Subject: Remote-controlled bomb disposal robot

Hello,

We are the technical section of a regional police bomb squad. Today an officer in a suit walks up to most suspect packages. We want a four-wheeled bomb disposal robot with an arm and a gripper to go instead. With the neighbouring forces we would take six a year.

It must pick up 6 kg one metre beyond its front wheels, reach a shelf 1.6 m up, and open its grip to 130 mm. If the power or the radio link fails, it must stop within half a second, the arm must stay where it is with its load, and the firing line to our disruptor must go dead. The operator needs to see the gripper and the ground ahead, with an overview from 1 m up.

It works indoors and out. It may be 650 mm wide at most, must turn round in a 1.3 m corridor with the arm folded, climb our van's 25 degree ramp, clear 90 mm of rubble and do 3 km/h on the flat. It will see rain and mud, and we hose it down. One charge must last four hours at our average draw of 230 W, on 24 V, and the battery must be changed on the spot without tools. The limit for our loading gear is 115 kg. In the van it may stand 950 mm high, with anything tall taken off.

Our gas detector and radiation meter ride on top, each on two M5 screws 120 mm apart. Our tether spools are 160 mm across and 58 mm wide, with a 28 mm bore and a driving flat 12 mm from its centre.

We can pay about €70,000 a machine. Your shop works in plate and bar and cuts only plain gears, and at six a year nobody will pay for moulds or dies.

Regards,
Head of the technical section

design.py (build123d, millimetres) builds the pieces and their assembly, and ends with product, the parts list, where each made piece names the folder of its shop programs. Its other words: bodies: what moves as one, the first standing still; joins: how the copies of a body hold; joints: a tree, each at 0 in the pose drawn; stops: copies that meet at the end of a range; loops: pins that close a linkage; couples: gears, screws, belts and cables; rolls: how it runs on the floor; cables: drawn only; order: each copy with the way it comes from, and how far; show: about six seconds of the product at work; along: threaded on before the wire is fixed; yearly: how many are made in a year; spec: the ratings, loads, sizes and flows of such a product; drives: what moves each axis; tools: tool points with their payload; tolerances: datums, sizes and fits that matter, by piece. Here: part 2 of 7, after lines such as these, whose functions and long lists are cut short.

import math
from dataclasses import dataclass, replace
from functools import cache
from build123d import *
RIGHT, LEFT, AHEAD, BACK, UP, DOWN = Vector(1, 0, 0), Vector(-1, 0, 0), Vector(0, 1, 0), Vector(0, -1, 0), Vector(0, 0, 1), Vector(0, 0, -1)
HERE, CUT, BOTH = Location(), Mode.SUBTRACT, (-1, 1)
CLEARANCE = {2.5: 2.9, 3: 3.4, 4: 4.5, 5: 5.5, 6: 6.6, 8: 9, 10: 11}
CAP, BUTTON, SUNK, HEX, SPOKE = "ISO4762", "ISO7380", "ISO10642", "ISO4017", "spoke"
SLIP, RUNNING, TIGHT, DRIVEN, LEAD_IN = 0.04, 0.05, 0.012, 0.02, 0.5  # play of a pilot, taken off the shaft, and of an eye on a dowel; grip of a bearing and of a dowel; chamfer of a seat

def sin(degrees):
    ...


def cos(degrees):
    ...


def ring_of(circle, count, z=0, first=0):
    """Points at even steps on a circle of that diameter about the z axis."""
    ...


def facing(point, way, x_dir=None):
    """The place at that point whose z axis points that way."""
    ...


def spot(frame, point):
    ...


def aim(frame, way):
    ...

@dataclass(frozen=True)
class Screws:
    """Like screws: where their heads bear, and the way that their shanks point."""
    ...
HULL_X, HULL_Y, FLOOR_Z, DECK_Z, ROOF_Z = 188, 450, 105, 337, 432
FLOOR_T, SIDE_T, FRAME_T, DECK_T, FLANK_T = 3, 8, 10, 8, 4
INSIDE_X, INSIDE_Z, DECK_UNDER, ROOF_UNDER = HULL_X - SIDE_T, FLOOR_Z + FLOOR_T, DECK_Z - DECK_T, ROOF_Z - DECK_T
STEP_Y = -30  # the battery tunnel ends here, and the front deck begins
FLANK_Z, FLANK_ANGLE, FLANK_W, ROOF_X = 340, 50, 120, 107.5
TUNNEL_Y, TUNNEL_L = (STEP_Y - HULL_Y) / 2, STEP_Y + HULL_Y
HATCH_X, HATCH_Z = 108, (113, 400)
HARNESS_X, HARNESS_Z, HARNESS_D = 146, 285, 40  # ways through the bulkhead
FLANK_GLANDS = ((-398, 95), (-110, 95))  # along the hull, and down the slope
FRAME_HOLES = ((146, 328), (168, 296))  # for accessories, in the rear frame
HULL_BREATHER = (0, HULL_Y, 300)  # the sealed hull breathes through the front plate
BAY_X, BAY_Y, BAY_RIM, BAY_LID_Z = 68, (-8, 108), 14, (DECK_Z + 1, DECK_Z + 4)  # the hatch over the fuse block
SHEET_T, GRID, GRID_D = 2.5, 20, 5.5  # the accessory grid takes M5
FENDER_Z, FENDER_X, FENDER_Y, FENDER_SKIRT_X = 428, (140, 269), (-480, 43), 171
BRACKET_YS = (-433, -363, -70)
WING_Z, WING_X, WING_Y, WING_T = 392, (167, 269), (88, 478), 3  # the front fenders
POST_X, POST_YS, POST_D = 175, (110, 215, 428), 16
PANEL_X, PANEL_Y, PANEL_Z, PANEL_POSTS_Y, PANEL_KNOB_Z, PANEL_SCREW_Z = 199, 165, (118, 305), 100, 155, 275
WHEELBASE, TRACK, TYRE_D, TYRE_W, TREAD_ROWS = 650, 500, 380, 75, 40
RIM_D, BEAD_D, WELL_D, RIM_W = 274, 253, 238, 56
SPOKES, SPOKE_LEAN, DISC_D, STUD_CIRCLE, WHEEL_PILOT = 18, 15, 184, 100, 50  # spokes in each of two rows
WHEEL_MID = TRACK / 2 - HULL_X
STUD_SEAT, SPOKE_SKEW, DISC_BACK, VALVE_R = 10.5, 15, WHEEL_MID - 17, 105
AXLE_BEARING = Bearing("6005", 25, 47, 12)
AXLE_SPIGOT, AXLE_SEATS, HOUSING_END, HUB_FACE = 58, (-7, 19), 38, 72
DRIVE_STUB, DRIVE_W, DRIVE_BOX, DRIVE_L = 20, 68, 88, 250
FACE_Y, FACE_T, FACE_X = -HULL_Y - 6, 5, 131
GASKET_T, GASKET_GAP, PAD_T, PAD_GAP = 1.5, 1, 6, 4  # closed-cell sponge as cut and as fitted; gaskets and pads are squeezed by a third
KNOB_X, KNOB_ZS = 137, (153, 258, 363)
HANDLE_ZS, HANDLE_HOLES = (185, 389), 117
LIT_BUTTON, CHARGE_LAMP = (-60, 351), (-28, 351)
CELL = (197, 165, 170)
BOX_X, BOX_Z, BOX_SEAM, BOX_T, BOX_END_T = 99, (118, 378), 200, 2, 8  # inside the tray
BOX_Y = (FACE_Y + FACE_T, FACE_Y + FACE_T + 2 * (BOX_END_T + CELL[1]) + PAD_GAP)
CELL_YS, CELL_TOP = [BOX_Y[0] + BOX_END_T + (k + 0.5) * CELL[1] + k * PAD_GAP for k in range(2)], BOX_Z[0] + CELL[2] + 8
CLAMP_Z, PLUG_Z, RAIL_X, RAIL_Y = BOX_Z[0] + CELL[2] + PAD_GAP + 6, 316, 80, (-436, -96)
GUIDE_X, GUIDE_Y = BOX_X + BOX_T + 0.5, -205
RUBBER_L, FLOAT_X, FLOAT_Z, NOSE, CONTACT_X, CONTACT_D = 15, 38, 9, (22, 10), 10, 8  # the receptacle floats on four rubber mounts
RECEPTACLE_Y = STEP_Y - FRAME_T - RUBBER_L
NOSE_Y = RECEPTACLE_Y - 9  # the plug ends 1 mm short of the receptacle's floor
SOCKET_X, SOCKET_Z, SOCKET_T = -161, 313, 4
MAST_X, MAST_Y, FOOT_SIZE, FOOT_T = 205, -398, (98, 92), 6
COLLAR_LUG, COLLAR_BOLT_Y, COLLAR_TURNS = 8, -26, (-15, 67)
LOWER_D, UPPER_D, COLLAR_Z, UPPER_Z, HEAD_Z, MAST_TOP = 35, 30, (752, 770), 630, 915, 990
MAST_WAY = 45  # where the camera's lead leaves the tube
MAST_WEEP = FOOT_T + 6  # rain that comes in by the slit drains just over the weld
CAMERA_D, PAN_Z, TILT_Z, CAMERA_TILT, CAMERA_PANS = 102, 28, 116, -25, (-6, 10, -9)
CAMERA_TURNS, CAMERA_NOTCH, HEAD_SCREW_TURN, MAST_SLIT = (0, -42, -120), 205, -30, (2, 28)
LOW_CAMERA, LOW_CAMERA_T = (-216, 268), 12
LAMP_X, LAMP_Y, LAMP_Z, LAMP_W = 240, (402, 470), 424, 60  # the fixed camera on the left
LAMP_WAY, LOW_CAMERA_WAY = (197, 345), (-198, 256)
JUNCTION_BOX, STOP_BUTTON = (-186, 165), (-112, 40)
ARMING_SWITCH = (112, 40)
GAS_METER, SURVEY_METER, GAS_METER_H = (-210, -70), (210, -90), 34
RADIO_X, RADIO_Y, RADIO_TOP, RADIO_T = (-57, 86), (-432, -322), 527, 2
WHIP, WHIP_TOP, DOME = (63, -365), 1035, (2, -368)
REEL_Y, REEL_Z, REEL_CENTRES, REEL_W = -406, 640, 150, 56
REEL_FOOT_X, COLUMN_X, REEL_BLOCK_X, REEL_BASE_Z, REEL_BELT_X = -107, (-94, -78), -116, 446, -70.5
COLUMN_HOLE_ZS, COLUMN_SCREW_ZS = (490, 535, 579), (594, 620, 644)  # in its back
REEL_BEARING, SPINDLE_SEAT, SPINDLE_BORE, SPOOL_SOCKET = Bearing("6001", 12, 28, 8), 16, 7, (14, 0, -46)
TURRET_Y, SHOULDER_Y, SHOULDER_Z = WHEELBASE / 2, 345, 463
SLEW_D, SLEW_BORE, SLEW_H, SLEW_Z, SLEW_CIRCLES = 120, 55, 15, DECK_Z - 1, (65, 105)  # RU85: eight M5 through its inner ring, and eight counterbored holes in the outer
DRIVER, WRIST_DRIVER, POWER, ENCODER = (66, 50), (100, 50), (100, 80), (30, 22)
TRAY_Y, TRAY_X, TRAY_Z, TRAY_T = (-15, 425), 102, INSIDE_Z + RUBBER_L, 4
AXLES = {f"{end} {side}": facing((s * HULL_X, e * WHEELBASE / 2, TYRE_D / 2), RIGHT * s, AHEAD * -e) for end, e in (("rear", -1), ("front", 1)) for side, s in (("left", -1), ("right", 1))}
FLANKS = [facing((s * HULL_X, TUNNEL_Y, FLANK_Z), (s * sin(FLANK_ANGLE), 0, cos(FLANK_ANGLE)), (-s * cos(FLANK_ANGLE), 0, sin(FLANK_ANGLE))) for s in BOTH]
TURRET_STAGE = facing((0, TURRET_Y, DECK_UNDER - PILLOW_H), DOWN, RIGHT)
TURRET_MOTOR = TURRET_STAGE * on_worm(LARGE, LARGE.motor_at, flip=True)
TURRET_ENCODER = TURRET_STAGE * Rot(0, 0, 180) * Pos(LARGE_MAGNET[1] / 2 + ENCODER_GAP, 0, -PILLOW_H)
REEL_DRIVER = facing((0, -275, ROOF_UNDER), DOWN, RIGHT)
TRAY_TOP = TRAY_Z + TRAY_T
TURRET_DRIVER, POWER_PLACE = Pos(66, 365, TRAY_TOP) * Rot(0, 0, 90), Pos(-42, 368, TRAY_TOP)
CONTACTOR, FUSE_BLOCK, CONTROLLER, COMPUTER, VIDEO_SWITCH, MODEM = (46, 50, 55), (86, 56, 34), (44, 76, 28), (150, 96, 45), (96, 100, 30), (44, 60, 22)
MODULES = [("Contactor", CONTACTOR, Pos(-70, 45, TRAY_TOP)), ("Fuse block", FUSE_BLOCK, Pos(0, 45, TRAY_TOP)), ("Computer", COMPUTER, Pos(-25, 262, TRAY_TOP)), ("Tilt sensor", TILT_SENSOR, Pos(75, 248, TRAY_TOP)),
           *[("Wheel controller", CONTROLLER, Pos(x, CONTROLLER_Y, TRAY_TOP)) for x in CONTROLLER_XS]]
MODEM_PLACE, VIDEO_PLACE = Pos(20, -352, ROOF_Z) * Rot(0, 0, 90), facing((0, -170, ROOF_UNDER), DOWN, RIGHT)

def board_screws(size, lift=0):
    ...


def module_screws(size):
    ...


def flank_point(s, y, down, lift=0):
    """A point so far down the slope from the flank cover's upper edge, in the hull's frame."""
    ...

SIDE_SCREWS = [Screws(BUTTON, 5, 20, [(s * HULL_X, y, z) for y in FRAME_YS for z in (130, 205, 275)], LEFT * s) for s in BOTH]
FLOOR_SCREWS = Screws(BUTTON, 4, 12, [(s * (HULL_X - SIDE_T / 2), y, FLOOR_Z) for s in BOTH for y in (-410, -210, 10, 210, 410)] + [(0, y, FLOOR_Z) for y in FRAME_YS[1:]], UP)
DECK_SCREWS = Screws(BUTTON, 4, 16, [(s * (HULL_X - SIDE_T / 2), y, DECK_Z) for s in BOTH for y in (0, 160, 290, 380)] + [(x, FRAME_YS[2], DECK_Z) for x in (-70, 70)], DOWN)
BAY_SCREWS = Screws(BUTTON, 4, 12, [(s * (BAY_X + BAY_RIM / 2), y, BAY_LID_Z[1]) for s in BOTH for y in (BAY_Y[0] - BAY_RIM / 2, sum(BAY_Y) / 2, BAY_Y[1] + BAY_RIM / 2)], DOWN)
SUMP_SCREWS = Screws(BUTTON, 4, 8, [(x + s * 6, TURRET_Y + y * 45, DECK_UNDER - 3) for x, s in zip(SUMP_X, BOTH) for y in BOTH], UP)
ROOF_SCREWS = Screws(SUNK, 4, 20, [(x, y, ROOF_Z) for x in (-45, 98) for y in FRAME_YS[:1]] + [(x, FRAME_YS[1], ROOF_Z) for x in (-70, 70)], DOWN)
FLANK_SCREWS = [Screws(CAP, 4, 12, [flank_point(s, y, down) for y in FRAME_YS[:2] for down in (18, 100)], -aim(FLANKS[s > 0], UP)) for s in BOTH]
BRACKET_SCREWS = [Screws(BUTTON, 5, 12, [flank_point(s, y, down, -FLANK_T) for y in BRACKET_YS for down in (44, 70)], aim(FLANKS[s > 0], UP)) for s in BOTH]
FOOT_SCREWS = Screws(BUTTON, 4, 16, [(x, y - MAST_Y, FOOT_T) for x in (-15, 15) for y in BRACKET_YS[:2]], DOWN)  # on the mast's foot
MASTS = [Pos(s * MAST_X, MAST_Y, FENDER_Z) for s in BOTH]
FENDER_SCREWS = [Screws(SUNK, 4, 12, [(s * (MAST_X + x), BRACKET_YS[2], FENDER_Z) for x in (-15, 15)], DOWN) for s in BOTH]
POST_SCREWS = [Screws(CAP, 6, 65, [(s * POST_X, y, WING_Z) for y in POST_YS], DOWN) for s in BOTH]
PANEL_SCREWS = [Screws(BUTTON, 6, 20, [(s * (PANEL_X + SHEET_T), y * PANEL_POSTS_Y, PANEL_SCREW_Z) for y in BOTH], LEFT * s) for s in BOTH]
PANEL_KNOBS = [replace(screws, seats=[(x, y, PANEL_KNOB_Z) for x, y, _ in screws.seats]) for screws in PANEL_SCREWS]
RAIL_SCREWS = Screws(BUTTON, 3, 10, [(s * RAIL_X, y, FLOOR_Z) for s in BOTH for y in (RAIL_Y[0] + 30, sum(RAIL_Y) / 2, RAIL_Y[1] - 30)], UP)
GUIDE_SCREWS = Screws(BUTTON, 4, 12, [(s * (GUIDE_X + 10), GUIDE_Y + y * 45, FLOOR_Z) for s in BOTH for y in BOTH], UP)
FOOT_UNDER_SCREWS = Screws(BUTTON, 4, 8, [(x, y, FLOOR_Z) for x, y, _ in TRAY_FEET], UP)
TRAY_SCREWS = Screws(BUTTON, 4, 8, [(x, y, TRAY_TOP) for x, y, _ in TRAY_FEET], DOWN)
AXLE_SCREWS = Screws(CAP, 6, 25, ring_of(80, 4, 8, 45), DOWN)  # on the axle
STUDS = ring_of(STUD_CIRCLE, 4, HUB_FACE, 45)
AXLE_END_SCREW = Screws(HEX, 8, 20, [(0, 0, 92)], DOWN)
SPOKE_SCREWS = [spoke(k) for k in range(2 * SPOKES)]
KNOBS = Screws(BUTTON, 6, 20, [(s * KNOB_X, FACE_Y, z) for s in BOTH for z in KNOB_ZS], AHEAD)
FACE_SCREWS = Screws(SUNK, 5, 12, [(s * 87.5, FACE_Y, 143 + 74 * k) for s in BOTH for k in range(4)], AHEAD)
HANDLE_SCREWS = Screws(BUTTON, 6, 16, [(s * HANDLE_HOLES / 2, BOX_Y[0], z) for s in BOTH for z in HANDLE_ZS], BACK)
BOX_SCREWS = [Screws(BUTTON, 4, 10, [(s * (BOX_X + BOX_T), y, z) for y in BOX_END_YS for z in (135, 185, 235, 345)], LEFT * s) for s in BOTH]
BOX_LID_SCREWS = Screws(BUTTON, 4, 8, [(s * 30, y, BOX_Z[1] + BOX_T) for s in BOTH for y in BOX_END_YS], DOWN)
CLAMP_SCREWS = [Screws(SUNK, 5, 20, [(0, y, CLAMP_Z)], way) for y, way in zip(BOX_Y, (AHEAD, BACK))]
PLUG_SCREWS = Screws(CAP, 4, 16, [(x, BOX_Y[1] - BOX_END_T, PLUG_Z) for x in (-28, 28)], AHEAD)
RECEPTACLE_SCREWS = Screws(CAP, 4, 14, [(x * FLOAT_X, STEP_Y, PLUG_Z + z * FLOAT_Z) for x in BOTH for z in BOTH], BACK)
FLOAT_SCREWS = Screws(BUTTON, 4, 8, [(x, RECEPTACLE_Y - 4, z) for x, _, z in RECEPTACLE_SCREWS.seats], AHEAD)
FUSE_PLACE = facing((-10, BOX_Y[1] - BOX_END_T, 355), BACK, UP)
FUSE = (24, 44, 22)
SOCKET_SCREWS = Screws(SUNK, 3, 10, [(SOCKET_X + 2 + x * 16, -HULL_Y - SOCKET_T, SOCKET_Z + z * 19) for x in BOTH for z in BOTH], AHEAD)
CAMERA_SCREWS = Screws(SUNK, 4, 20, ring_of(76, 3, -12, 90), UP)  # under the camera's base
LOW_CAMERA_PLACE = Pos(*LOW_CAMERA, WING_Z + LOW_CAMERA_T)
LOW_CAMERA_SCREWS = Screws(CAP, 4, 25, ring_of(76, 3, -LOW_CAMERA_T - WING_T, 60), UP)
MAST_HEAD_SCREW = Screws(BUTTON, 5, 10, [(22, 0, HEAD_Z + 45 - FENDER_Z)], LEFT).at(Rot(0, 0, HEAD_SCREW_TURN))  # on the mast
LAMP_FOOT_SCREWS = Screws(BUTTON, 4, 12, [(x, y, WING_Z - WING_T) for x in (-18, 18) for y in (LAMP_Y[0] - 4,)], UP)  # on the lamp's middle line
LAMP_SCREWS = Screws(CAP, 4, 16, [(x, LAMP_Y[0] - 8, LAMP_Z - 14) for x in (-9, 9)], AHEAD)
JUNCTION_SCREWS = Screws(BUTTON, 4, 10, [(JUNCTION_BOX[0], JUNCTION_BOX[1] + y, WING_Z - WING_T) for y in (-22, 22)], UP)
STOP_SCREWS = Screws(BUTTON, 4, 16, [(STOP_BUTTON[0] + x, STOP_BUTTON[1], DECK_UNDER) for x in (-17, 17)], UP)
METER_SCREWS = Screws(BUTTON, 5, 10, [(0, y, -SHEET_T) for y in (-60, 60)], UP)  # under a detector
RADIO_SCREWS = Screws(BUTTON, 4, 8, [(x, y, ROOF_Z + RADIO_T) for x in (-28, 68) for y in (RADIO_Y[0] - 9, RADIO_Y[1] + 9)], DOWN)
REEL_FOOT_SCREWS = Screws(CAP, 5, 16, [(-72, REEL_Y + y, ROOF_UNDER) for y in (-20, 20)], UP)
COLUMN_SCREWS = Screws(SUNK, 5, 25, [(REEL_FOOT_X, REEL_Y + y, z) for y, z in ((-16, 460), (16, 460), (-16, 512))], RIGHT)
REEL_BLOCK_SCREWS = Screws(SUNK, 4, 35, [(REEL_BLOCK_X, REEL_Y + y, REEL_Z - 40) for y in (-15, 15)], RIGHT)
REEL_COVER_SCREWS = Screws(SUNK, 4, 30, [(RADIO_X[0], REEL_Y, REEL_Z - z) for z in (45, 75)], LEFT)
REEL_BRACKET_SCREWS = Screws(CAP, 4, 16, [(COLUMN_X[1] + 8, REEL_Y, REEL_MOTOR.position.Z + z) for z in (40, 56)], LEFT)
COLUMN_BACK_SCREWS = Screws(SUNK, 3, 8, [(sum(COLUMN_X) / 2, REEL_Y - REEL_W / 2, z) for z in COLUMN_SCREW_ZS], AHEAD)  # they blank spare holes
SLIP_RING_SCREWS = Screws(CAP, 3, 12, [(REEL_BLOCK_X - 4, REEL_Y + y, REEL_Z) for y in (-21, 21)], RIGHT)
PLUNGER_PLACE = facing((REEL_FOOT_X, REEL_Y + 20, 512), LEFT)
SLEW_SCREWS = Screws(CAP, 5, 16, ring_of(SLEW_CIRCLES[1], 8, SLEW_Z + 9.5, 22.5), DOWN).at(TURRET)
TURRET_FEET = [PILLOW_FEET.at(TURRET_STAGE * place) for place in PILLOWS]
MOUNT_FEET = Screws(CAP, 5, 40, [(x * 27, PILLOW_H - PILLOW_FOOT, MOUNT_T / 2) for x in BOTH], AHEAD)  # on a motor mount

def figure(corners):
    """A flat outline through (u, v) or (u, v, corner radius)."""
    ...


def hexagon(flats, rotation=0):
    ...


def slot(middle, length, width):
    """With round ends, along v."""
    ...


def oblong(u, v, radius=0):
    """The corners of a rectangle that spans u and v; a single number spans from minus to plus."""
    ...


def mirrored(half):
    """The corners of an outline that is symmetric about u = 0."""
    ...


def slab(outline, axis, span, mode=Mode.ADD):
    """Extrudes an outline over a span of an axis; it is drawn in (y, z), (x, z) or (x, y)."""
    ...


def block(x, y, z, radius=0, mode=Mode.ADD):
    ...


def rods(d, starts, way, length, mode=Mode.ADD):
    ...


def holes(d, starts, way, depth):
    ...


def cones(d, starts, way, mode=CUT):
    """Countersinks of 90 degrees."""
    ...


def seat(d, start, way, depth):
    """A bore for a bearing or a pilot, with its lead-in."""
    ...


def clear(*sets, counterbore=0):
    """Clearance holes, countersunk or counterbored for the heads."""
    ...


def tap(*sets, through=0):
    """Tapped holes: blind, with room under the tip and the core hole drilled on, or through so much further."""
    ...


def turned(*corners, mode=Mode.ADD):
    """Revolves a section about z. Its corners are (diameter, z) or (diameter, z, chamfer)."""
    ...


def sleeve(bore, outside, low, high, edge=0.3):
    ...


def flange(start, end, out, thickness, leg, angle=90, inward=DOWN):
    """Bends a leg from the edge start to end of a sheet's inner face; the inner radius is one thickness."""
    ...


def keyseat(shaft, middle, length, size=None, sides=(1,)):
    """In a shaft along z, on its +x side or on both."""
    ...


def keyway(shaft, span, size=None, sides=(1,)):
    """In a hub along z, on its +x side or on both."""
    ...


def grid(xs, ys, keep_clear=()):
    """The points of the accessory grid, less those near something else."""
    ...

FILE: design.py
# ---------------------------------------------------------------- Hull. Its plates are drawn about the robot's own datum.
def make_side_plate():
    """The right one; the left is the same plate, as its holes all go through."""
    with BuildPart() as plate:
        slab([(-HULL_Y, INSIDE_Z), (HULL_Y, INSIDE_Z), (HULL_Y, DECK_UNDER), (STEP_Y, DECK_UNDER), (STEP_Y, DECK_Z), (-HULL_Y, DECK_Z)], "x", (INSIDE_X, HULL_X))
        for axle in (AXLES["rear right"], AXLES["front right"]):
            holes(AXLE_SPIGOT, [axle.position], LEFT, SIDE_T)
            clear(AXLE_SCREWS.at(axle))
        clear(SIDE_SCREWS[1])
        tap(PANEL_SCREWS[1], PANEL_KNOBS[1], through=5)
        tap(FLOOR_SCREWS, DECK_SCREWS)
    return plate.part


def tunnel_outline():
    """The section of the battery tunnel inside its plates."""
    foot = flank_point(1, 0, FLANK_W, -FLANK_T)
    run = lambda z: foot.X - (z - foot.Z) / math.tan(math.radians(FLANK_ANGLE))
    return mirrored([(INSIDE_X, INSIDE_Z), (INSIDE_X, foot.Z + (foot.X - INSIDE_X) * math.tan(math.radians(FLANK_ANGLE))), (run(ROOF_UNDER), ROOF_UNDER)])


def make_rear_frame():
    with BuildPart() as frame:
        slab(tunnel_outline(), "y", (-HULL_Y, FRAME_T - HULL_Y))
        slab(oblong(HATCH_X, HATCH_Z, 4), "y", (-HULL_Y, FRAME_T - HULL_Y), CUT)
        holes(22, [(SOCKET_X + 2, -HULL_Y, SOCKET_Z)], AHEAD, FRAME_T)
        tap(KNOBS, SOCKET_SCREWS, through=5)
        tap(Screws(BUTTON, 4, 5, [(x, -HULL_Y, z) for x, z in FRAME_HOLES], AHEAD))
        tap(*SIDE_SCREWS, *FLANK_SCREWS, ROOF_SCREWS)
    return frame.part


def make_bulkhead():
    """Closes the battery tunnel and carries its receptacle"""
    span = (STEP_Y - FRAME_T, STEP_Y)
    with BuildPart() as frame:
        slab(tunnel_outline(), "y", span)
        slab(oblong(105, (135, 285), 20), "y", span, CUT)
        holes(HARNESS_D, [(s * HARNESS_X, STEP_Y, z) for s in BOTH for z in (HARNESS_Z, TYRE_D / 2)], BACK, FRAME_T)
        slab(oblong(18, (PLUG_Z - 10, PLUG_Z + 10), 5), "y", span, CUT)
        clear(RECEPTACLE_SCREWS)
        tap(*SIDE_SCREWS, *FLANK_SCREWS, ROOF_SCREWS, FLOOR_SCREWS)
    return frame.part


def make_front_plate():
    with BuildPart() as plate:
        slab(oblong(INSIDE_X, (INSIDE_Z, DECK_UNDER)), "y", (HULL_Y - FRAME_T, HULL_Y))
        holes(8, [HULL_BREATHER], BACK, FRAME_T)
        tap(*SIDE_SCREWS, DECK_SCREWS, FLOOR_SCREWS)
    return plate.part


def make_floor():
    with BuildPart() as floor:
        block(HULL_X, HULL_Y, (FLOOR_Z, INSIDE_Z), 2)
        clear(FLOOR_SCREWS, RAIL_SCREWS, GUIDE_SCREWS, FOOT_UNDER_SCREWS)
    return floor.part


DECK_GLANDS = [(-150, 120, DECK_Z), (150, 120, DECK_Z)]


def make_front_deck():
    with BuildPart() as deck:
        block(HULL_X, (STEP_Y, HULL_Y), (DECK_UNDER, DECK_Z))
        holes(88, [(0, TURRET_Y, DECK_Z)], DOWN, DECK_T)
        holes(SLEW_D, [(0, TURRET_Y, DECK_Z)], DOWN, DECK_Z - SLEW_Z)
        holes(14, [(*STOP_BUTTON, DECK_Z)], DOWN, DECK_T)
        holes(22.2, [(*ARMING_SWITCH, DECK_Z)], DOWN, DECK_T)
        holes(12, DECK_GLANDS, DOWN, DECK_T)
        block(BAY_X, BAY_Y, (DECK_UNDER, DECK_Z), 8, CUT)
        clear(DECK_SCREWS, STOP_SCREWS)
        holes(6 + RUNNING, [place.position for place in pillow_dowels(TURRET_STAGE)], UP, 50)
        tap(SLEW_SCREWS, *POST_SCREWS, *TURRET_FEET, MOUNT_FEET.at(TURRET_MOTOR), BAY_SCREWS, SUMP_SCREWS, through=5)
        tap(board_screws(ENCODER).at(TURRET_ENCODER))
    return deck.part


BAY_OUTLINE = oblong(BAY_X + BAY_RIM, (BAY_Y[0] - BAY_RIM, BAY_Y[1] + BAY_RIM), 7)


def make_service_hatch():
    """Fuses and contactor are reached through it"""
    with BuildPart() as lid:
        slab(BAY_OUTLINE, "z", BAY_LID_Z)
        clear(BAY_SCREWS)
    return lid.part


def make_hatch_gasket():
    span = (DECK_Z, DECK_Z + GASKET_T)
    with BuildPart() as gasket:
        slab(BAY_OUTLINE, "z", span)
        block(BAY_X, BAY_Y, span, 8, CUT)
        clear(BAY_SCREWS)
    return gasket.part


ROOF_GLAND, MOTOR_GLAND, RADIO_GLAND = (-88, -250), (66, REEL_Y), (66, -384)  # the last two lie under the radio box
ROOF_GLANDS = [(*point, ROOF_Z) for point in (ROOF_GLAND, MOTOR_GLAND, RADIO_GLAND)]


def make_top_deck():
    with BuildPart() as deck:
        block(ROOF_X, (-HULL_Y, STEP_Y), (ROOF_UNDER, ROOF_Z))
        holes(12, ROOF_GLANDS, DOWN, DECK_T)
        clear(ROOF_SCREWS, REEL_FOOT_SCREWS)
        tap(RADIO_SCREWS, module_screws(MODEM).at(MODEM_PLACE), module_screws(VIDEO_SWITCH).at(VIDEO_PLACE), through=5)
        tap(board_screws(DRIVER).at(REEL_DRIVER))
    return deck.part


def make_flank_cover():
    """The right one, in its own plane; the left is the same plate turned over."""
    own = FLANKS[1].inverse()
    with BuildPart() as cover:
        block((0, FLANK_W), TUNNEL_L / 2, (-FLANK_T, 0))
        holes(12, [spot(own, flank_point(1, y, down)) for y, down in FLANK_GLANDS], DOWN, FLANK_T)
        clear(FLANK_SCREWS[1].at(own), BRACKET_SCREWS[1].at(own))
    return cover.part


def make_fender_bracket():
    """Drawn in place on the right flank, about y = 0."""
    top, toe, under = flank_point(1, 0, 16), flank_point(1, 0, 84), FENDER_Z - SHEET_T
    home = Pos(0, -BRACKET_YS[2], 0)
    with BuildPart() as bracket:
        slab([(top.X, top.Z), (toe.X, toe.Z), (186, 386, 10), (232, 406, 4), (232, under), (top.X, under, 2)], "y", FRAME_T / 2)
        tap(BRACKET_SCREWS[1].at(home), FENDER_SCREWS[1].at(home))
    return bracket.part


def rear_fender(s):
    (inner, outer), (back, front), under = (s * x for x in FENDER_X), FENDER_Y, FENDER_Z - SHEET_T
    screws = [(Vector(seat).X, Vector(seat).Y, 12) for seat in FENDER_SCREWS[s > 0].seats]
    with BuildPart() as fender:
        slab([(inner, back + 26, 3), (s * FENDER_SKIRT_X, back + 26, 3), (s * FENDER_SKIRT_X, back), (outer, back), (outer, front), (inner, front)], "z", (under, FENDER_Z))
        flange((s * FENDER_SKIRT_X, back, under), (outer - s * 4, back, under), BACK, SHEET_T, 35)
        flange((outer, -420, under), (outer, front - 4, under), RIGHT * s, SHEET_T, 14, 70)
        flange((inner, front, under), (outer - s * 4, front, under), AHEAD, SHEET_T, 46, 45)
        for x, y, u, v in ((outer, -423, 6, 3), (outer - s * 2, back, 2, 4), (outer - s * 2, front, 2, 4)):  # bend reliefs
            block((x - u, x + u), (y - v, y + v), (under, FENDER_Z), mode=CUT)
        holes(GRID_D, [(x, y, FENDER_Z) for x, y in grid([s * x for x in range(150, 260, GRID)], range(-330, 40, GRID), screws)], DOWN, SHEET_T)
        clear(FENDER_SCREWS[s > 0], FOOT_SCREWS.at(MASTS[s > 0]))
    return fender.part


def make_left_rear_fender():
    return rear_fender(-1)


def make_right_rear_fender():
    return rear_fender(1)


def front_fender(s):
    (inner, outer), (back, front), under = (s * x for x in WING_X), WING_Y, WING_Z - WING_T
    with BuildPart() as fender:
        slab([(inner, back, 3), (outer, back), (outer, front - 6), (outer - s * 6, front - 6), (outer - s * 6, front), (inner, front)], "z", (under, WING_Z))
        flange((outer, back, under), (outer, front - 6, under), RIGHT * s, WING_T, 14, 55)
        flange((inner, front, under), (s * 208, front, under), AHEAD, WING_T, 48)
        block(tuple(sorted((s * 208, s * 212))), (front - 4, front), (under, WING_Z), mode=CUT)  # bend relief
        holes(9, [(s * LAMP_WAY[0], LAMP_WAY[1], WING_Z)], DOWN, WING_T)
        clear(POST_SCREWS[s > 0], LAMP_FOOT_SCREWS.at(Pos(s * LAMP_X, 0, 0)))
        if s < 0:
            clear(LOW_CAMERA_SCREWS.at(LOW_CAMERA_PLACE), JUNCTION_SCREWS)
            holes(9, [(*LOW_CAMERA_WAY, WING_Z)], DOWN, WING_T)
            holes(14, [(*JUNCTION_BOX, WING_Z)], DOWN, WING_T)
        else:
            holes(GRID_D, [(x, y, WING_Z) for x, y in grid(range(195, 260, GRID), range(130, 380, GRID), [(*LAMP_WAY, 12)])], DOWN, WING_T)
    return fender.part


def make_left_front_fender():
    return front_fender(-1)


def make_right_front_fender():
    return front_fender(1)


def make_fender_post():
    with BuildPart() as post:
        sleeve(CLEARANCE[6], POST_D, 0, WING_Z - WING_T - DECK_Z)
    return post.part


def make_side_panel():
    """The right one; the left is the same, turned round."""
    fixings = [(seat[1], seat[2], 16) for seat in PANEL_SCREWS[1].seats + PANEL_KNOBS[1].seats]
    with BuildPart() as panel:
        slab([(-PANEL_Y, PANEL_Z[0], 8), (PANEL_Y, PANEL_Z[0], 8), (PANEL_Y, PANEL_Z[1]), (-PANEL_Y, PANEL_Z[1])], "x", (PANEL_X, PANEL_X + SHEET_T))
        flange((PANEL_X, -PANEL_Y, PANEL_Z[1]), (PANEL_X, PANEL_Y, PANEL_Z[1]), UP, SHEET_T, 16, 35, LEFT)
        holes(GRID_D, [(PANEL_X, y, z) for y, z in grid(range(-150, 160, GRID), range(135, 295, GRID), fixings)], RIGHT, SHEET_T)
        clear(PANEL_SCREWS[1], PANEL_KNOBS[1])
    return panel.part


def make_panel_spacer():
    with BuildPart() as spacer:
        sleeve(CLEARANCE[6], POST_D, 0, PANEL_X - HULL_X)
    return spacer.part


def make_socket_plate():
    with BuildPart() as plate:
        slab(oblong((SOCKET_X - 27, SOCKET_X + 27), (SOCKET_Z - 26, SOCKET_Z + 26), 5), "y", (-HULL_Y - SOCKET_T, -HULL_Y))
        holes(16, [(SOCKET_X + 2, -HULL_Y, SOCKET_Z)], BACK, SOCKET_T)
        clear(SOCKET_SCREWS)
    return plate.part


def make_battery_rail():
    with BuildPart() as rail:
        slab([(RAIL_Y[0], INSIDE_Z), (RAIL_Y[1], INSIDE_Z), (RAIL_Y[1], BOX_Z[0] - BOX_T), (RAIL_Y[0] + 12, BOX_Z[0] - BOX_T), (RAIL_Y[0], INSIDE_Z + 5)], "x", (RAIL_X - 10, RAIL_X + 10))
        tap(RAIL_SCREWS, through=5)
    return rail.part


def make_battery_guide():
    """Steers the box onto its receptacle; drawn on the right, about y = 0"""
    with BuildPart() as guide:
        slab([(GUIDE_X, -55, 20), (GUIDE_X + 8, -95, 2), (GUIDE_X + 20, -95, 2), (GUIDE_X + 20, 95, 2), (GUIDE_X + 8, 95, 2), (GUIDE_X, 55, 20)], "z", (INSIDE_Z, INSIDE_Z + 20))
        tap(GUIDE_SCREWS.at(Pos(0, -GUIDE_Y, 0)))
    return guide.part


def make_electronics_tray():
    """Freed from below, it slides out where the front plate was"""
    with BuildPart() as tray:
        block(TRAY_X, TRAY_Y, (TRAY_Z, TRAY_TOP), 6)
        clear(TRAY_SCREWS)
        tap(*[module_screws(size).at(place) for _, size, place in MODULES], board_screws(DRIVER).at(TURRET_DRIVER), board_screws(POWER).at(POWER_PLACE), through=5)
    return tray.part


# ---------------------------------------------------------------- Wheel drives and wheels, along the axle
def make_axle_housing():
    bore, (inner, outer) = AXLE_BEARING.seat, AXLE_SEATS
    with BuildPart() as housing:
        turned((bore, -SIDE_T + 0.5, LEAD_IN), (AXLE_SPIGOT - SLIP, -SIDE_T + 0.5, LEAD_IN), (AXLE_SPIGOT - SLIP, 0), (96, 0, 0.5), (96, 8, 0.5), (60, 8), (60, HOUSING_END, 1),
               (bore, HOUSING_END, LEAD_IN), (bore, outer), (41, outer), (41, inner + AXLE_BEARING.width), (bore, inner + AXLE_BEARING.width))
        clear(AXLE_SCREWS)
    return housing.part


AXLE_KEYS = ((DRIVE_STUB, -42, 40), (AXLE_BEARING.bore, 62, 40))  # shaft, middle, length
AXLE_JOURNAL = (AXLE_SEATS[0], AXLE_SEATS[1] + AXLE_BEARING.width)


def make_axle():
    d, journal, hub, end = AXLE_BEARING.bore - SLIP, AXLE_BEARING.journal, AXLE_JOURNAL[1], AXLE_END_SCREW.seats[0][2] - 4.5
    with BuildPart() as axle:
        turned((0, -70), (DRIVE_STUB - SLIP / 2, -70, 1), (DRIVE_STUB - SLIP / 2, -12), (30, -12, 0.5), (30, AXLE_SEATS[0], 0.3), (journal, AXLE_SEATS[0]), (journal, hub), (d, hub), (d, end, 1), (0, end))
        for key in AXLE_KEYS:
            keyseat(*key)
        tap(AXLE_END_SCREW)
    return axle.part


def make_axle_spacer():
    with BuildPart() as spacer:
        sleeve(AXLE_BEARING.bore + 0.2, 30, AXLE_SEATS[0] + AXLE_BEARING.width, AXLE_SEATS[1])
    return spacer.part


def make_wheel_hub():
    start, end, d = AXLE_JOURNAL[1], AXLE_END_SCREW.seats[0][2] - 4, AXLE_BEARING.bore
    with BuildPart() as hub:
        turned((d, start, LEAD_IN), (31, start), (31, start + 0.5), (35, start + 0.5, LEAD_IN), (35, HOUSING_END + 2), (44, HOUSING_END + 2, 1), (44, HUB_FACE - 12), (120, HUB_FACE - 12, 1), (120, HUB_FACE, 0.5),
               (WHEEL_PILOT - 0.1, HUB_FACE), (WHEEL_PILOT - 0.1, end, 1), (d, end, LEAD_IN))
        keyway(d, (start, end))
        holes(STUD_SEAT, STUDS, DOWN, 12)
    return hub.part


def make_hub_washer():
    with BuildPart() as washer:
        sleeve(CLEARANCE[8], 34, 0, 4)
    return washer.part


def make_wheel_disc():
    back, face = DISC_BACK, HUB_FACE + 8
    with BuildPart() as disc:
        turned((WHEEL_PILOT, HUB_FACE, LEAD_IN), (148, HUB_FACE), (148, back, 1), (DISC_D, back, 1), (DISC_D, face - 2.5), (DISC_D - 10, face + 2), (152, face + 2), (148, face), (WHEEL_PILOT, face, LEAD_IN))
        holes(CLEARANCE[10], STUDS, UP, 8)
        tap(*SPOKE_SCREWS)
    return disc.part


VALVE = Rot(0, 0, 90 / SPOKES) * facing((VALVE_R, 0, WHEEL_MID), LEFT)  # at its bend


def make_rim():
    """Rim 1.50 x 10."""
    half = [(WELL_D - 4, 8), (BEAD_D - 5, RIM_W / 2 - 6), (BEAD_D + 1, RIM_W / 2 - 1), (RIM_D - 4, RIM_W / 2), (RIM_D, RIM_W / 2 - 2), (RIM_D - 3, RIM_W / 2 - 6), (BEAD_D, RIM_W / 2 - 7), (BEAD_D, 12), (WELL_D + 3, 8)]
    with BuildPart() as rim:
        turned(*[(d, WHEEL_MID + z) for d, z in half], *[(d, WHEEL_MID - z) for d, z in reversed(half)])
        for screws in SPOKE_SCREWS:
            holes(CLEARANCE[4], screws.seats, screws.way, 6)
            holes(7, screws.seats, -screws.way, 4)
        holes(8.2, [VALVE.position], aim(VALVE, DOWN), 25)
    return rim.part


def tyre_section(inset, lift=0):
    """The carcass, or with an inset the room inside it; (r, z)."""
    bead, crown, half = BEAD_D / 2 + lift, TYRE_D / 2 - 9 - inset, TYRE_W / 2 - 4 - inset
    foot = RIM_W / 2 - 7 - inset
    side = [(bead, foot), (RIM_D / 2 + 1, foot + 0.5, 0), (RIM_D / 2 + 9, half, 14 - inset), (crown - 9, half, 18 - inset), (crown, 8, 30 - inset)]
    return [(r, WHEEL_MID + z, *rest) for r, z, *rest in side] + [(r, WHEEL_MID - z, *rest) for r, z, *rest in reversed(side)]


def make_tyre():
    """Knobby tyre 2.50-10."""
    top = TYRE_D / 2
    middle, flank, shoulder = [(top - 11, -9), (top, -8), (top, 8), (top - 11, 9)], [(top - 12, 7), (top - 0.5, 9), (top - 3.5, 21), (top - 15, 19)], [(top - 17, 22), (top - 7, 26), (top - 15, TYRE_W / 2), (top - 27, 30)]
    rows = ([middle, shoulder, [(r, -z) for r, z in shoulder]], [flank, [(r, -z) for r, z in flank]])
    with BuildPart() as tyre:
        revolve(Plane.XZ * figure(tyre_section(0)), Axis.Z)
        knobs = [[Solid.extrude(Plane.XZ.offset(-6) * figure([(r, WHEEL_MID + z) for r, z in knob]), (0, -12, 0)) for knob in row] for row in rows]
        add([knob.rotate(Axis.Z, (k + shift / 2 + 0.25) * 360 / TREAD_ROWS) for k in range(TREAD_ROWS) for shift, row in enumerate(knobs) for knob in row], clean=False)
        revolve(Plane.XZ * figure(tyre_section(5)), Axis.Z, mode=CUT, clean=False)
    return tyre.part


def make_inner_tube():
    """Drawn as it fills the tyre. Its angled valve opens outward between two spokes, where a pump's chuck has room"""
    with BuildPart() as tube:
        revolve(Plane.XZ * figure(tyre_section(5)), Axis.Z)
        revolve(Plane.XZ * figure(tyre_section(6.2, 1.2)), Axis.Z, mode=CUT)
        rods(8, [VALVE.position], aim(VALVE, DOWN), BEAD_D / 2 - VALVE_R + 0.5)
        add(Solid.make_sphere(5, Plane(VALVE.position)))
        rods(7.5, [VALVE.position], UP, 22)
        holes(3, [VALVE.position - aim(VALVE, DOWN) * 2], aim(VALVE, DOWN), 27)
        holes(2.5, [VALVE.position], UP, 22)
    return tube.part


def make_wheel_gearmotor():
    """Bevel and planetary gearhead, motor, brake and encoder in a row along x"""
    mid = -SIDE_T - DRIVE_W / 2
    with BuildPart() as case:
        block(DRIVE_BOX / 2, DRIVE_BOX / 2, (-SIDE_T - DRIVE_W, -SIDE_T), 10)
        for d, start, end in ((62, DRIVE_BOX / 2, 100), (58, 100, 200), (62, 200, 228), (46, 228, DRIVE_L - 8), (18, DRIVE_L - 8, DRIVE_L)):
            rods(d, [(start, 0, mid)], RIGHT, end - start)
        holes(32.1, [(0, 0, -SIDE_T)], DOWN, DRIVE_W - 4)
        tap(AXLE_SCREWS)
    return case.part


def make_wheel_gearmotor_output():
    with BuildPart() as output:
        sleeve(DRIVE_STUB, 32, 4 - SIDE_T - DRIVE_W, -13, LEAD_IN)
        keyway(DRIVE_STUB, (-SIDE_T - DRIVE_W, -13))
    return output.part


def make_axle_seal():
    """Drawn as fitted: its rubber rim and its lip are 0.3 and 1 mm tighter when free"""
    with BuildPart() as seal:
        turned((35, 2), (35, 4), (44, 4), (44, 0), (47, 0), (47, 6), (36, 6))
    return seal.part


# ---------------------------------------------------------------- Battery box, about the robot's datum
def face_outline():
    ears = [corner for z in KNOB_ZS for corner in ((FACE_X, z - 17, 3), (KNOB_X + 12, z - 13, 8), (KNOB_X + 12, z + 13, 8), (FACE_X, z + 17, 3))]
    return mirrored([(FACE_X, INSIDE_Z - 2, 3), *ears, (FACE_X, 409, 10), (112, ROOF_Z, 14)])


def make_battery_face():
    with BuildPart() as face:
        slab(face_outline(), "y", (FACE_Y, FACE_Y + FACE_T))
        holes(22.2, [(LIT_BUTTON[0], FACE_Y, LIT_BUTTON[1])], AHEAD, FACE_T)
        holes(12.2, [(CHARGE_LAMP[0], FACE_Y, CHARGE_LAMP[1])], AHEAD, FACE_T)
        clear(KNOBS, FACE_SCREWS, HANDLE_SCREWS)
    return face.part


def make_battery_gasket():
    span = (-HULL_Y - GASKET_T, -HULL_Y)
    with BuildPart() as gasket:
        slab(oblong(HATCH_X + 12, (HATCH_Z[0] - 5, HATCH_Z[1] + 10), 6), "y", span)
        slab(oblong(HATCH_X, HATCH_Z, 4), "y", span, CUT)
    return gasket.part


def make_battery_rear_end():
    span = (BOX_Y[0], BOX_Y[0] + BOX_END_T)
    with BuildPart() as end:
        slab(oblong(BOX_X, BOX_Z, 3), "y", span)
        slab(oblong(78, (BOX_Z[0] + 18, CLAMP_Z - 14), 8), "y", span, CUT)
        slab(oblong(78, (CLAMP_Z + 14, BOX_Z[1] - 11), 8), "y", span, CUT)
        clear(CLAMP_SCREWS[0])
        tap(FACE_SCREWS, through=5)
        tap(*BOX_SCREWS, BOX_LID_SCREWS)
    return end.part


def make_battery_front_end():
    span = (BOX_Y[1] - BOX_END_T, BOX_Y[1])
    with BuildPart() as end:
        slab(oblong(BOX_X, BOX_Z, 3), "y", span)
        slab(oblong(78, (BOX_Z[0] + 18, CLAMP_Z - 24), 8), "y", span, CUT)
        slab(oblong(18, (PLUG_Z - 10, PLUG_Z + 10), 5), "y", span, CUT)
        clear(CLAMP_SCREWS[1], PLUG_SCREWS)
        tap(module_screws(FUSE).at(FUSE_PLACE), through=5)
        tap(*BOX_SCREWS, BOX_LID_SCREWS)
    return end.part


def make_battery_tray():
    edge = BOX_X - BOX_T
    with BuildPart() as tray:
        block(edge, BOX_Y, (BOX_Z[0] - BOX_T, BOX_Z[0]))
        for s in BOTH:
            flange((s * edge, BOX_Y[0], BOX_Z[0]), (s * edge, BOX_Y[1], BOX_Z[0]), RIGHT * s, BOX_T, BOX_SEAM - 0.4 - BOX_Z[0] - BOX_T, inward=UP)
        clear(*BOX_SCREWS)
    return tray.part


def make_battery_side():
    with BuildPart() as side:
        block((BOX_X, BOX_X + BOX_T), BOX_Y, (BOX_SEAM, BOX_Z[1]))
        clear(BOX_SCREWS[1])
    return side.part


def make_battery_lid():
    with BuildPart() as lid:
        block(BOX_X + BOX_T, BOX_Y, (BOX_Z[1], BOX_Z[1] + BOX_T), 2)
        clear(BOX_LID_SCREWS)
    return lid.part


def make_cell_clamp():
    with BuildPart() as bar:
        block(10, (BOX_Y[0] + BOX_END_T, BOX_Y[1] - BOX_END_T), (CLAMP_Z - 6, CLAMP_Z + 6))
        tap(*CLAMP_SCREWS)
    return bar.part


def make_cell_pad():
    with BuildPart() as pad:
        block(10, (BOX_Y[0] + 2 * BOX_END_T, BOX_Y[1] - 2 * BOX_END_T), (CLAMP_Z - 6 - PAD_T, CLAMP_Z - 6))
    return pad.part


def make_cell_spacer():
    """Between the two blocks; it takes up their tolerance"""
    middle = sum(CELL_YS) / 2
    with BuildPart() as pad:
        slab(oblong(CELL[0] / 2, (BOX_Z[0], BOX_Z[0] + CELL[2]), 5), "y", (middle - PAD_T / 2, middle + PAD_T / 2))
    return pad.part


TERMINAL_X = 70


def make_battery_block():
    with BuildPart() as cell:
        block(CELL[0] / 2, CELL[1] / 2, (0, CELL[2]), 6)
        chamfer(cell.edges().group_by(Axis.Z)[0], 2)
        rods(16, [(s * TERMINAL_X, 0, CELL[2]) for s in BOTH], UP, 8)
    return cell.part


def make_battery_plug():
    """The live half: its contacts are sockets, set back in an insulating nose"""
    with BuildPart() as plug:
        slab(oblong(35, (PLUG_Z - 12, PLUG_Z + 12), 4), "y", (BOX_Y[1], BOX_Y[1] + 12))
        slab(nose_outline(0), "y", (BOX_Y[1], NOSE_Y))
        chamfer(plug.edges().group_by(Axis.Y)[-1], 1)
        holes(CONTACT_D, [(s * CONTACT_X, NOSE_Y, PLUG_Z) for s in BOTH], BACK, 16)
        tap(PLUG_SCREWS)
    return plug.part


def nose_outline(more):
    return oblong(NOSE[0] + more, (PLUG_Z - NOSE[1] - more, PLUG_Z + NOSE[1] + more), 4 + more)

def make_battery_receptacle():
    """The dead half. Its funnel gathers the plug from 4 mm aside, before the shrouded pins enter"""
    mouth, floor = RECEPTACLE_Y - 30, NOSE_Y + 1
    with BuildPart() as receptacle:
        slab(oblong(FLOAT_X + 9, (PLUG_Z - FLOAT_Z - 9, PLUG_Z + FLOAT_Z + 9), 6), "y", (RECEPTACLE_Y - 4, RECEPTACLE_Y))
        slab(nose_outline(5), "y", (mouth, RECEPTACLE_Y))
        slab(nose_outline(0.2), "y", (mouth, floor), CUT)
        loft([Plane.XZ.offset(-y) * figure(nose_outline(more)) for y, more in ((mouth, 3.2), (mouth + 6, 0.2))], mode=CUT)
        rods(CONTACT_D, [(s * CONTACT_X, floor, PLUG_Z) for s in BOTH], BACK, 12)
        add([Solid.make_cone(CONTACT_D / 2, CONTACT_D / 2 - 1, 2, Plane(origin=(s * CONTACT_X, floor - 12, PLUG_Z), z_dir=BACK)) for s in BOTH])
        clear(FLOAT_SCREWS)
    return receptacle.part


def make_handle():
    """Its feet stand on z = 0."""
    end = HANDLE_HOLES / 2 + 7
    with BuildPart() as handle:
        slab(mirrored([(end - 14, 22, 3), (end - 14, 0), (end, 0), (end, 24, 3), (end - 13, 34, 3)]), "y", 11)
        holes(6, [(s * HANDLE_HOLES / 2, 0, 0) for s in BOTH], UP, 13)
    return handle.part


def make_star_knob():
    """It bears on z = 0; its stud is M6."""
    with BuildPart() as knob:
        turned((0, -20), (6, -20, 0.5), (6, 0), (14, 0), (16, 9), (32, 10, 1), (32, 20, 2), (7, 20), (6, 22), (0, 22.5))
        holes(10, ring_of(37, 6, 8), UP, 14)
    return knob.part


def panel_unit(hole, rim, proud, deep):
    """A round panel button or lamp: the bezel bears on z = 0, and its own nut on the panel's back."""
    with BuildPart() as unit:
        turned((0, -deep), (hole, -deep, 1), (hole, 0), (rim, 0), (rim, proud, 1), (rim - 6, proud), (rim - 6, proud + 1), (0, proud + 1.5))
    return unit.part


def make_main_button():
    return panel_unit(22, 27, 2.5, 32)


def make_charge_lamp():
    return panel_unit(12, 16, 2.5, 20)


def panel_nut(d, flats):
    with BuildPart() as nut:
        slab(hexagon(flats), "z", (0, 3))
        holes(d, [(0, 0, 0)], UP, 3)
    return nut.part


def make_button_nut():
    return panel_nut(22, 25)


def make_lamp_nut():
    return panel_nut(12, 15)


def make_tether_socket():
    """Round socket with an M16 x 1.5 thread; its hexagon bears on z = 0."""
    with BuildPart() as socket:
        slab(hexagon(25, 30), "z", (0, 6))
        turned((0, -14), (16, -14, 0.8), (16, 0), (19, 0), (19, 18, 0.8), (14, 18), (14, 13), (0, 13))
        holes(1.5, ring_of(8, 6, 13), DOWN, 5)
    return socket.part


def make_dust_cap():
    with BuildPart() as cap:
        turned((0, 0), (24, 0, 2), (24, 20, 1), (19, 20), (19, 4), (0, 4))
    return cap.part


# ---------------------------------------------------------------- Masts, about the middle of the foot's underside
def make_mast_foot():
    with BuildPart() as foot:
        block(FOOT_SIZE[0] / 2, FOOT_SIZE[1] / 2, (0, FOOT_T), 6)
        clear(FOOT_SCREWS)
    return foot.part


def make_mast_gusset():
    with BuildPart() as gusset:
        slab([(LOWER_D / 2, FOOT_T), (58, FOOT_T), (58, FOOT_T + 2), (LOWER_D / 2 + 2, FOOT_T + 28), (LOWER_D / 2, FOOT_T + 28)], "y", 2)
    return gusset.part


def make_lower_mast():
    top = sum(COLLAR_Z) / 2 - FENDER_Z
    with BuildPart() as tube:
        turned((LOWER_D - 4, FOOT_T), (LOWER_D, FOOT_T), (LOWER_D, top), (LOWER_D - 4, top))
        holes(9, [(0, 0, MAST_WAY)], AHEAD, LOWER_D)
        holes(3, [(0, 0, MAST_WEEP)], AHEAD, LOWER_D)
        slab(slot(top, 2 * MAST_SLIT[1], MAST_SLIT[0]), "y", (-LOWER_D, 0), CUT)
    return tube.part


def make_upper_mast():
    with BuildPart() as tube:
        turned((UPPER_D - 4, UPPER_Z - FENDER_Z), (UPPER_D, UPPER_Z - FENDER_Z), (UPPER_D, MAST_TOP - 16 - FENDER_Z), (UPPER_D - 4, MAST_TOP - 16 - FENDER_Z))
        clear(MAST_HEAD_SCREW)
    return tube.part


def make_mast_collar():
    """A stepped, slit collar that grips both tubes; about its middle."""
    half, lower, upper = (COLLAR_Z[1] - COLLAR_Z[0]) / 2, LOWER_D - SLIP, UPPER_D - SLIP
    with BuildPart() as collar:
        turned((lower, -half), (42, -half, 1), (42, half, 1), (upper, half), (upper, 0), (lower, 0))
        block(COLLAR_LUG, (COLLAR_BOLT_Y - 6, -18.5), half, 2)
        block(1.6, (COLLAR_BOLT_Y - 7, -14), half, mode=CUT)
        holes(5.5, [(-COLLAR_LUG, COLLAR_BOLT_Y, 0)], RIGHT, 2 * COLLAR_LUG)
    return collar.part


def make_collar_lever():
    """A cam lever, shut, with its M5 bolt; in place on the collar."""
    with BuildPart() as lever:
        slab([(COLLAR_LUG, -31, 2), (COLLAR_LUG, -20.5), (20, -17), (27, -6), (27, 26, 1), (31, 26, 1), (32, -9, 10), (22, -28, 10)], "z", 7)
        slab(oblong((2, 20), (-2.5, 2.5), 1), "x", (26, 33), CUT)
        rods(5, [(COLLAR_LUG, COLLAR_BOLT_Y, 0)], LEFT, 2 * COLLAR_LUG + 9)
    return lever.part


def make_collar_nut():
    with BuildPart() as nut:
        sleeve(5, 12, 0, 9, 0.5)
    return nut.part


def make_mast_head():
    low, top = HEAD_Z - FENDER_Z, MAST_TOP - FENDER_Z
    with BuildPart() as head:
        turned((UPPER_D + 0.1, low, LEAD_IN), (44, low, 0.5), (44, top - 12), (CAMERA_D, top - 12, 0.5), (CAMERA_D, top, 0.5), (22, top, 0.5), (22, top - 16), (UPPER_D + 0.1, top - 16))
        clear(CAMERA_SCREWS.at(Pos(0, 0, top)))
        tap(MAST_HEAD_SCREW, through=5)
    return head.part


# ---------------------------------------------------------------- Cameras and detectors, each standing on z = 0
def make_camera_base():
    with BuildPart() as base:
        turned((0, 0), (CAMERA_D + 4, 0, 1), (CAMERA_D + 4, 10, 1), (CAMERA_D, 11), (CAMERA_D - 1, PAN_Z - 0.6, 0.5), (40.2, PAN_Z - 0.6), (40.2, 14), (0, 14))
        out = Vector(cos(CAMERA_NOTCH), sin(CAMERA_NOTCH))
        holes(13, [out * 49], out, 6)  # the notch for its locking screw
        rods(4.5, [out * 48 + UP * 3], out, 6)
        tap(CAMERA_SCREWS, LOW_CAMERA_SCREWS)
    return base.part


def make_camera_yoke():
    with BuildPart() as yoke:
        turned((0, 14), (40, 14), (40, PAN_Z), (CAMERA_D - 1, PAN_Z, 0.5), (98, 66), (91, 100), (84, TILT_Z + 17), (0, TILT_Z + 17))
        slab(mirrored([(60, 0), (60, 64), (42, 66), (17, TILT_Z + 2), (12, TILT_Z + 17, 12)]), "x", 60, Mode.INTERSECT)
        slab(mirrored([(28, 66, 4), (29, 140)]), "y", 60, CUT)
        for s in BOTH:
            add(Solid.make_cone(18, 16, 15, Plane(origin=(s * 31, 0, TILT_Z), z_dir=RIGHT * s)))
            rods(24, [(s * 40, 0, 80)], RIGHT * s, 8.5)
            for x, y, z in ((48, 0, 44), (43, -10, 97)):  # sunk screws
                holes(6, [(s * x, y, z)], RIGHT * s, 4)
                rods(4.5, [(s * x, y, z)], RIGHT * s, 1.2)
            block(0.4, (s * 50 - 1.5, s * 50 + 1.5), (PAN_Z, 70), mode=CUT)  # the seam between its shells
        holes(14.2, [(-36, 0, TILT_Z)], RIGHT, 72)
    return yoke.part


def make_camera_head():
    """About its tilt axis, looking along y."""
    with BuildPart() as head:
        slab([(-46, -26, 20), (42, -26, 8), (42, 26, 8), (-46, 26, 20)], "x", 25)
        for k in range(7):
            slab([(-48, -28, 22), (0, -28, 1), (0, 28, 1), (-48, 28, 22)], "x", (k * 7.6 - 25, k * 7.6 - 20.6))
        rods(14, [(-36, 0, 0)], RIGHT, 72)
        holes(34, [(0, 42, 0)], BACK, 3)
    return head.part


def make_camera_plinth():
    with BuildPart() as plinth:
        sleeve(64, CAMERA_D, -LOW_CAMERA_T, 0, 0.2)
        clear(LOW_CAMERA_SCREWS)
    return plinth.part


def make_lamp_bracket():
    """About the lamp's middle line."""
    with BuildPart() as bracket:
        slab([(-LAMP_W / 2, WING_Z), (LAMP_W / 2, WING_Z), (LAMP_W / 2, LAMP_Z + 28, 16), (-LAMP_W / 2, LAMP_Z + 28, 16)], "y", (LAMP_Y[0] - 8, LAMP_Y[0]))
        holes(22, [(0, LAMP_Y[0], LAMP_Z + 8)], BACK, 8)
        clear(LAMP_SCREWS)
        tap(LAMP_FOOT_SCREWS)
    return bracket.part


def make_front_camera():
    """The lamp has the same housing."""
    with BuildPart() as camera:
        slab(oblong(LAMP_W / 2 - 2, (WING_Z + 3, LAMP_Z + 33), 20), "y", (LAMP_Y[0], LAMP_Y[1] - 6))
        slab(oblong(LAMP_W / 2, (WING_Z + 1, LAMP_Z + 35), 6), "y", (LAMP_Y[1] - 6, LAMP_Y[1]))
        holes(44, [(0, LAMP_Y[1], LAMP_Z + 2)], BACK, 2)
        rods(20, [(0, LAMP_Y[0], LAMP_Z + 8)], BACK, 14)
        rods(12, [(0, LAMP_Y[0], LAMP_Z + 8)], BACK, 24)
        tap(LAMP_SCREWS)
    return camera.part


def make_junction_box():
    """A die-cast box on its side, with the lid's four screws to the rear."""
    with BuildPart() as box:
        slab(oblong(18, (0, 80), 4), "y", 38)
        corners = [Vector(x, -38, z) for x in (-12, 12) for z in (6, 74)]
        holes(7, corners, AHEAD, 3)
        rods(5.5, [corner + AHEAD for corner in corners], AHEAD, 2)
        with BuildPart(mode=CUT):  # the lid's seam
            slab(oblong(19, (1, 81)), "y", (-32.5, -32))
            slab(oblong(17.5, (0, 79.5), 3.5), "y", (-32.5, -32), CUT)
        tap(JUNCTION_SCREWS.at(Pos(*JUNCTION_BOX, WING_Z).inverse()))
    return box.part


def make_stop_button():
    with BuildPart() as button:
        block(25, 25, (0, 62), 5)
        turned((0, 62), (22, 62), (22, 76), (32, 76, 1), (32, 84), (22, 89), (0, 90))
        tap(STOP_SCREWS.at(Pos(*STOP_BUTTON, DECK_Z).inverse()))
    return button.part


def make_gas_detector():
    with BuildPart() as meter:
        slab([(-36, -98, 34), (36, -98, 34), (36, 10, 60), (30, 98, 8), (-30, 98, 8), (-36, 10, 60)], "z", (0, GAS_METER_H))
        fillet(meter.edges().group_by(Axis.Z)[-1], 6)
        block(27, (28, 94), (20, 42), 6)
        block(22, (-78, 0), (GAS_METER_H - 1, GAS_METER_H), 14, CUT)
        for s in BOTH:
            holes(3, [(s * 36.5, -62 + 10 * k, 4) for k in range(7)], UP, 22)
        tap(METER_SCREWS)
    return meter.part


def make_cable_tie():
    """Round the gas detector, and through two holes of the grid."""
    t, x = 1.2, 2 * GRID
    with BuildPart() as tie:
        for more, mode in ((t, Mode.ADD), (0, CUT)):
            side, low, high = x - t / 2 + more, -SHEET_T - more, GAS_METER_H + more
            slab([(-side, low, 1 + more), (side, low, 1 + more), (side, high, 9 + more), (-side, high, 9 + more)], "y", 1.8, mode)
        block((-24, -17), 3.2, (GAS_METER_H + 0.5, GAS_METER_H + 6), 1)
    return tie.part


def make_survey_meter():
    """Two blocks on a base, bridged by the carrying handle."""
    with BuildPart() as meter:
        slab([(-145, 0), (145, 0), (145, 112, 16), (22, 118, 14), (22, 36, 5), (-72, 36, 5), (-72, 104, 12), (-145, 104, 12)], "x", 48)
        slab(oblong(48, 145, 14), "z", (0, 130), Mode.INTERSECT)
        for span, top in (((-145, -72), 104), ((22, 145), 118)):
            with BuildPart(mode=CUT):  # the blends along each block's top
                block(50, span, (top - 20, 130))
                slab(oblong(48, (0, top), 14), "y", span, CUT)
        slab([(-128, 98), (-72, 98), (-55, 104, 20), (22, 108), (110, 108), (95, 122, 20), (20, 134, 150), (-60, 124, 150)], "x", 17)
        for y, z in (((50, 88), (58, 96)), ((104, 126), (62, 92))):
            slab(oblong(y, z, 3), "x", (-48, -43), CUT)
        with BuildPart(mode=CUT):  # the seam of the base
            block(50, 147, (30, 31.5))
            block(47, 144, (30, 31.5), 13, CUT)
        tap(METER_SCREWS)
    return meter.part


# ---------------------------------------------------------------- Radio box and tether reel, about the robot's datum
def make_radio_box():
    t, under = RADIO_T, RADIO_TOP - RADIO_T
    (x0, x1), (y0, y1) = [(low + 2 * t, high - 2 * t) for low, high in (RADIO_X, RADIO_Y)]
    with BuildPart() as box:
        block((x0, x1), (y0, y1), (under, RADIO_TOP))
        for x, s in ((x0, -1), (x1, 1)):
            flange((x, y0, under), (x, y1, under), RIGHT * s, t, under - t - ROOF_Z)
        for y, s in ((y0, -1), (y1, 1)):
            flange((x0, y, under), (x1, y, under), AHEAD * s, t, under - 3 * t - ROOF_Z)
            flange((x0, y + 2 * s * t, ROOF_Z + 2 * t), (x1, y + 2 * s * t, ROOF_Z + 2 * t), DOWN, t, 13, inward=AHEAD * s)
        slab([(REEL_Y - 15, ROOF_Z), (REEL_Y + 15, ROOF_Z), (REEL_Y + 15, REEL_Z - REEL_CENTRES + 15, 14), (REEL_Y - 15, REEL_Z - REEL_CENTRES + 15, 14)], "x", (RADIO_X[0], x0), CUT)
        holes(10.5, [(*WHIP, RADIO_TOP), (*DOME, RADIO_TOP)], DOWN, t)
        clear(RADIO_SCREWS)
    return box.part


def make_whip_antenna():
    """Its rod screws out of the base while the robot runs on the tether, which leaves room for a spool of 160 mm."""
    with BuildPart() as whip:
        turned((0, -12), (10, -12, 0.6), (10, 0), (18, 0), (18, 6), (21, 7), (21, 26), (18, 29), (10, 40), (8, 42), (8, 88), (3, 92), (2.5, WHIP_TOP - RADIO_TOP - 10), (4.5, WHIP_TOP - RADIO_TOP - 8), (4.5, WHIP_TOP - RADIO_TOP, 1), (0, WHIP_TOP - RADIO_TOP))
    return whip.part


def make_dome_antenna():
    with BuildPart() as dome:
        revolve(Plane.XZ * figure([(0, -12), (5, -12), (5, 0), (38, 0), (35, 20, 8), (20, 28, 40), (0, 28)]), Axis.Z)
    return dome.part


def make_reel_foot():
    with BuildPart() as foot:
        slab([(REEL_FOOT_X, ROOF_Z), (RADIO_X[0] - 1, ROOF_Z), (RADIO_X[0] - 1, REEL_BASE_Z), (COLUMN_X[0], REEL_BASE_Z), (COLUMN_X[0], 525), (REEL_FOOT_X, 525)], "y", (REEL_Y - 32, REEL_Y + 34))
        clear(COLUMN_SCREWS)
        tap(REEL_FOOT_SCREWS)
        holes(10, [PLUNGER_PLACE.position], RIGHT, COLUMN_X[0] - REEL_FOOT_X)
    return foot.part


def make_reel_column():
    half = REEL_W / 2
    with BuildPart() as column:
        slab([(REEL_Y - half, REEL_BASE_Z), (REEL_Y + half, REEL_BASE_Z), (REEL_Y + half, REEL_Z + half + 2, 24), (REEL_Y - half, REEL_Z + half + 2, 24)], "x", COLUMN_X)
        holes(23, [(COLUMN_X[0], REEL_Y, REEL_Z)], RIGHT, 16)
        seat(REEL_BEARING.seat, (COLUMN_X[1], REEL_Y, REEL_Z), LEFT, REEL_BEARING.width)
        holes(5.5, [PLUNGER_PLACE.position], RIGHT, 30)
        cones(2.25 * COLUMN_BACK_SCREWS.size, COLUMN_BACK_SCREWS.seats, AHEAD)
        tap(COLUMN_SCREWS, REEL_BLOCK_SCREWS, REEL_COVER_SCREWS, through=8)
        tap(REEL_BRACKET_SCREWS, COLUMN_BACK_SCREWS, Screws(CAP, 4, 5, [(COLUMN_X[0] + 6, REEL_Y - half, z) for z in COLUMN_HOLE_ZS], AHEAD))
    return column.part


def make_reel_block():
    with BuildPart() as housing:
        slab(oblong((REEL_Y - 27, REEL_Y + 27), (REEL_Z - 54, REEL_Z + 22), 4), "x", (REEL_BLOCK_X, COLUMN_X[0]))
        holes(23, [(REEL_BLOCK_X, REEL_Y, REEL_Z)], RIGHT, 22)
        seat(REEL_BEARING.seat, (REEL_BLOCK_X, REEL_Y, REEL_Z), RIGHT, REEL_BEARING.width)
        clear(REEL_BLOCK_SCREWS)
        tap(SLIP_RING_SCREWS)
    return housing.part
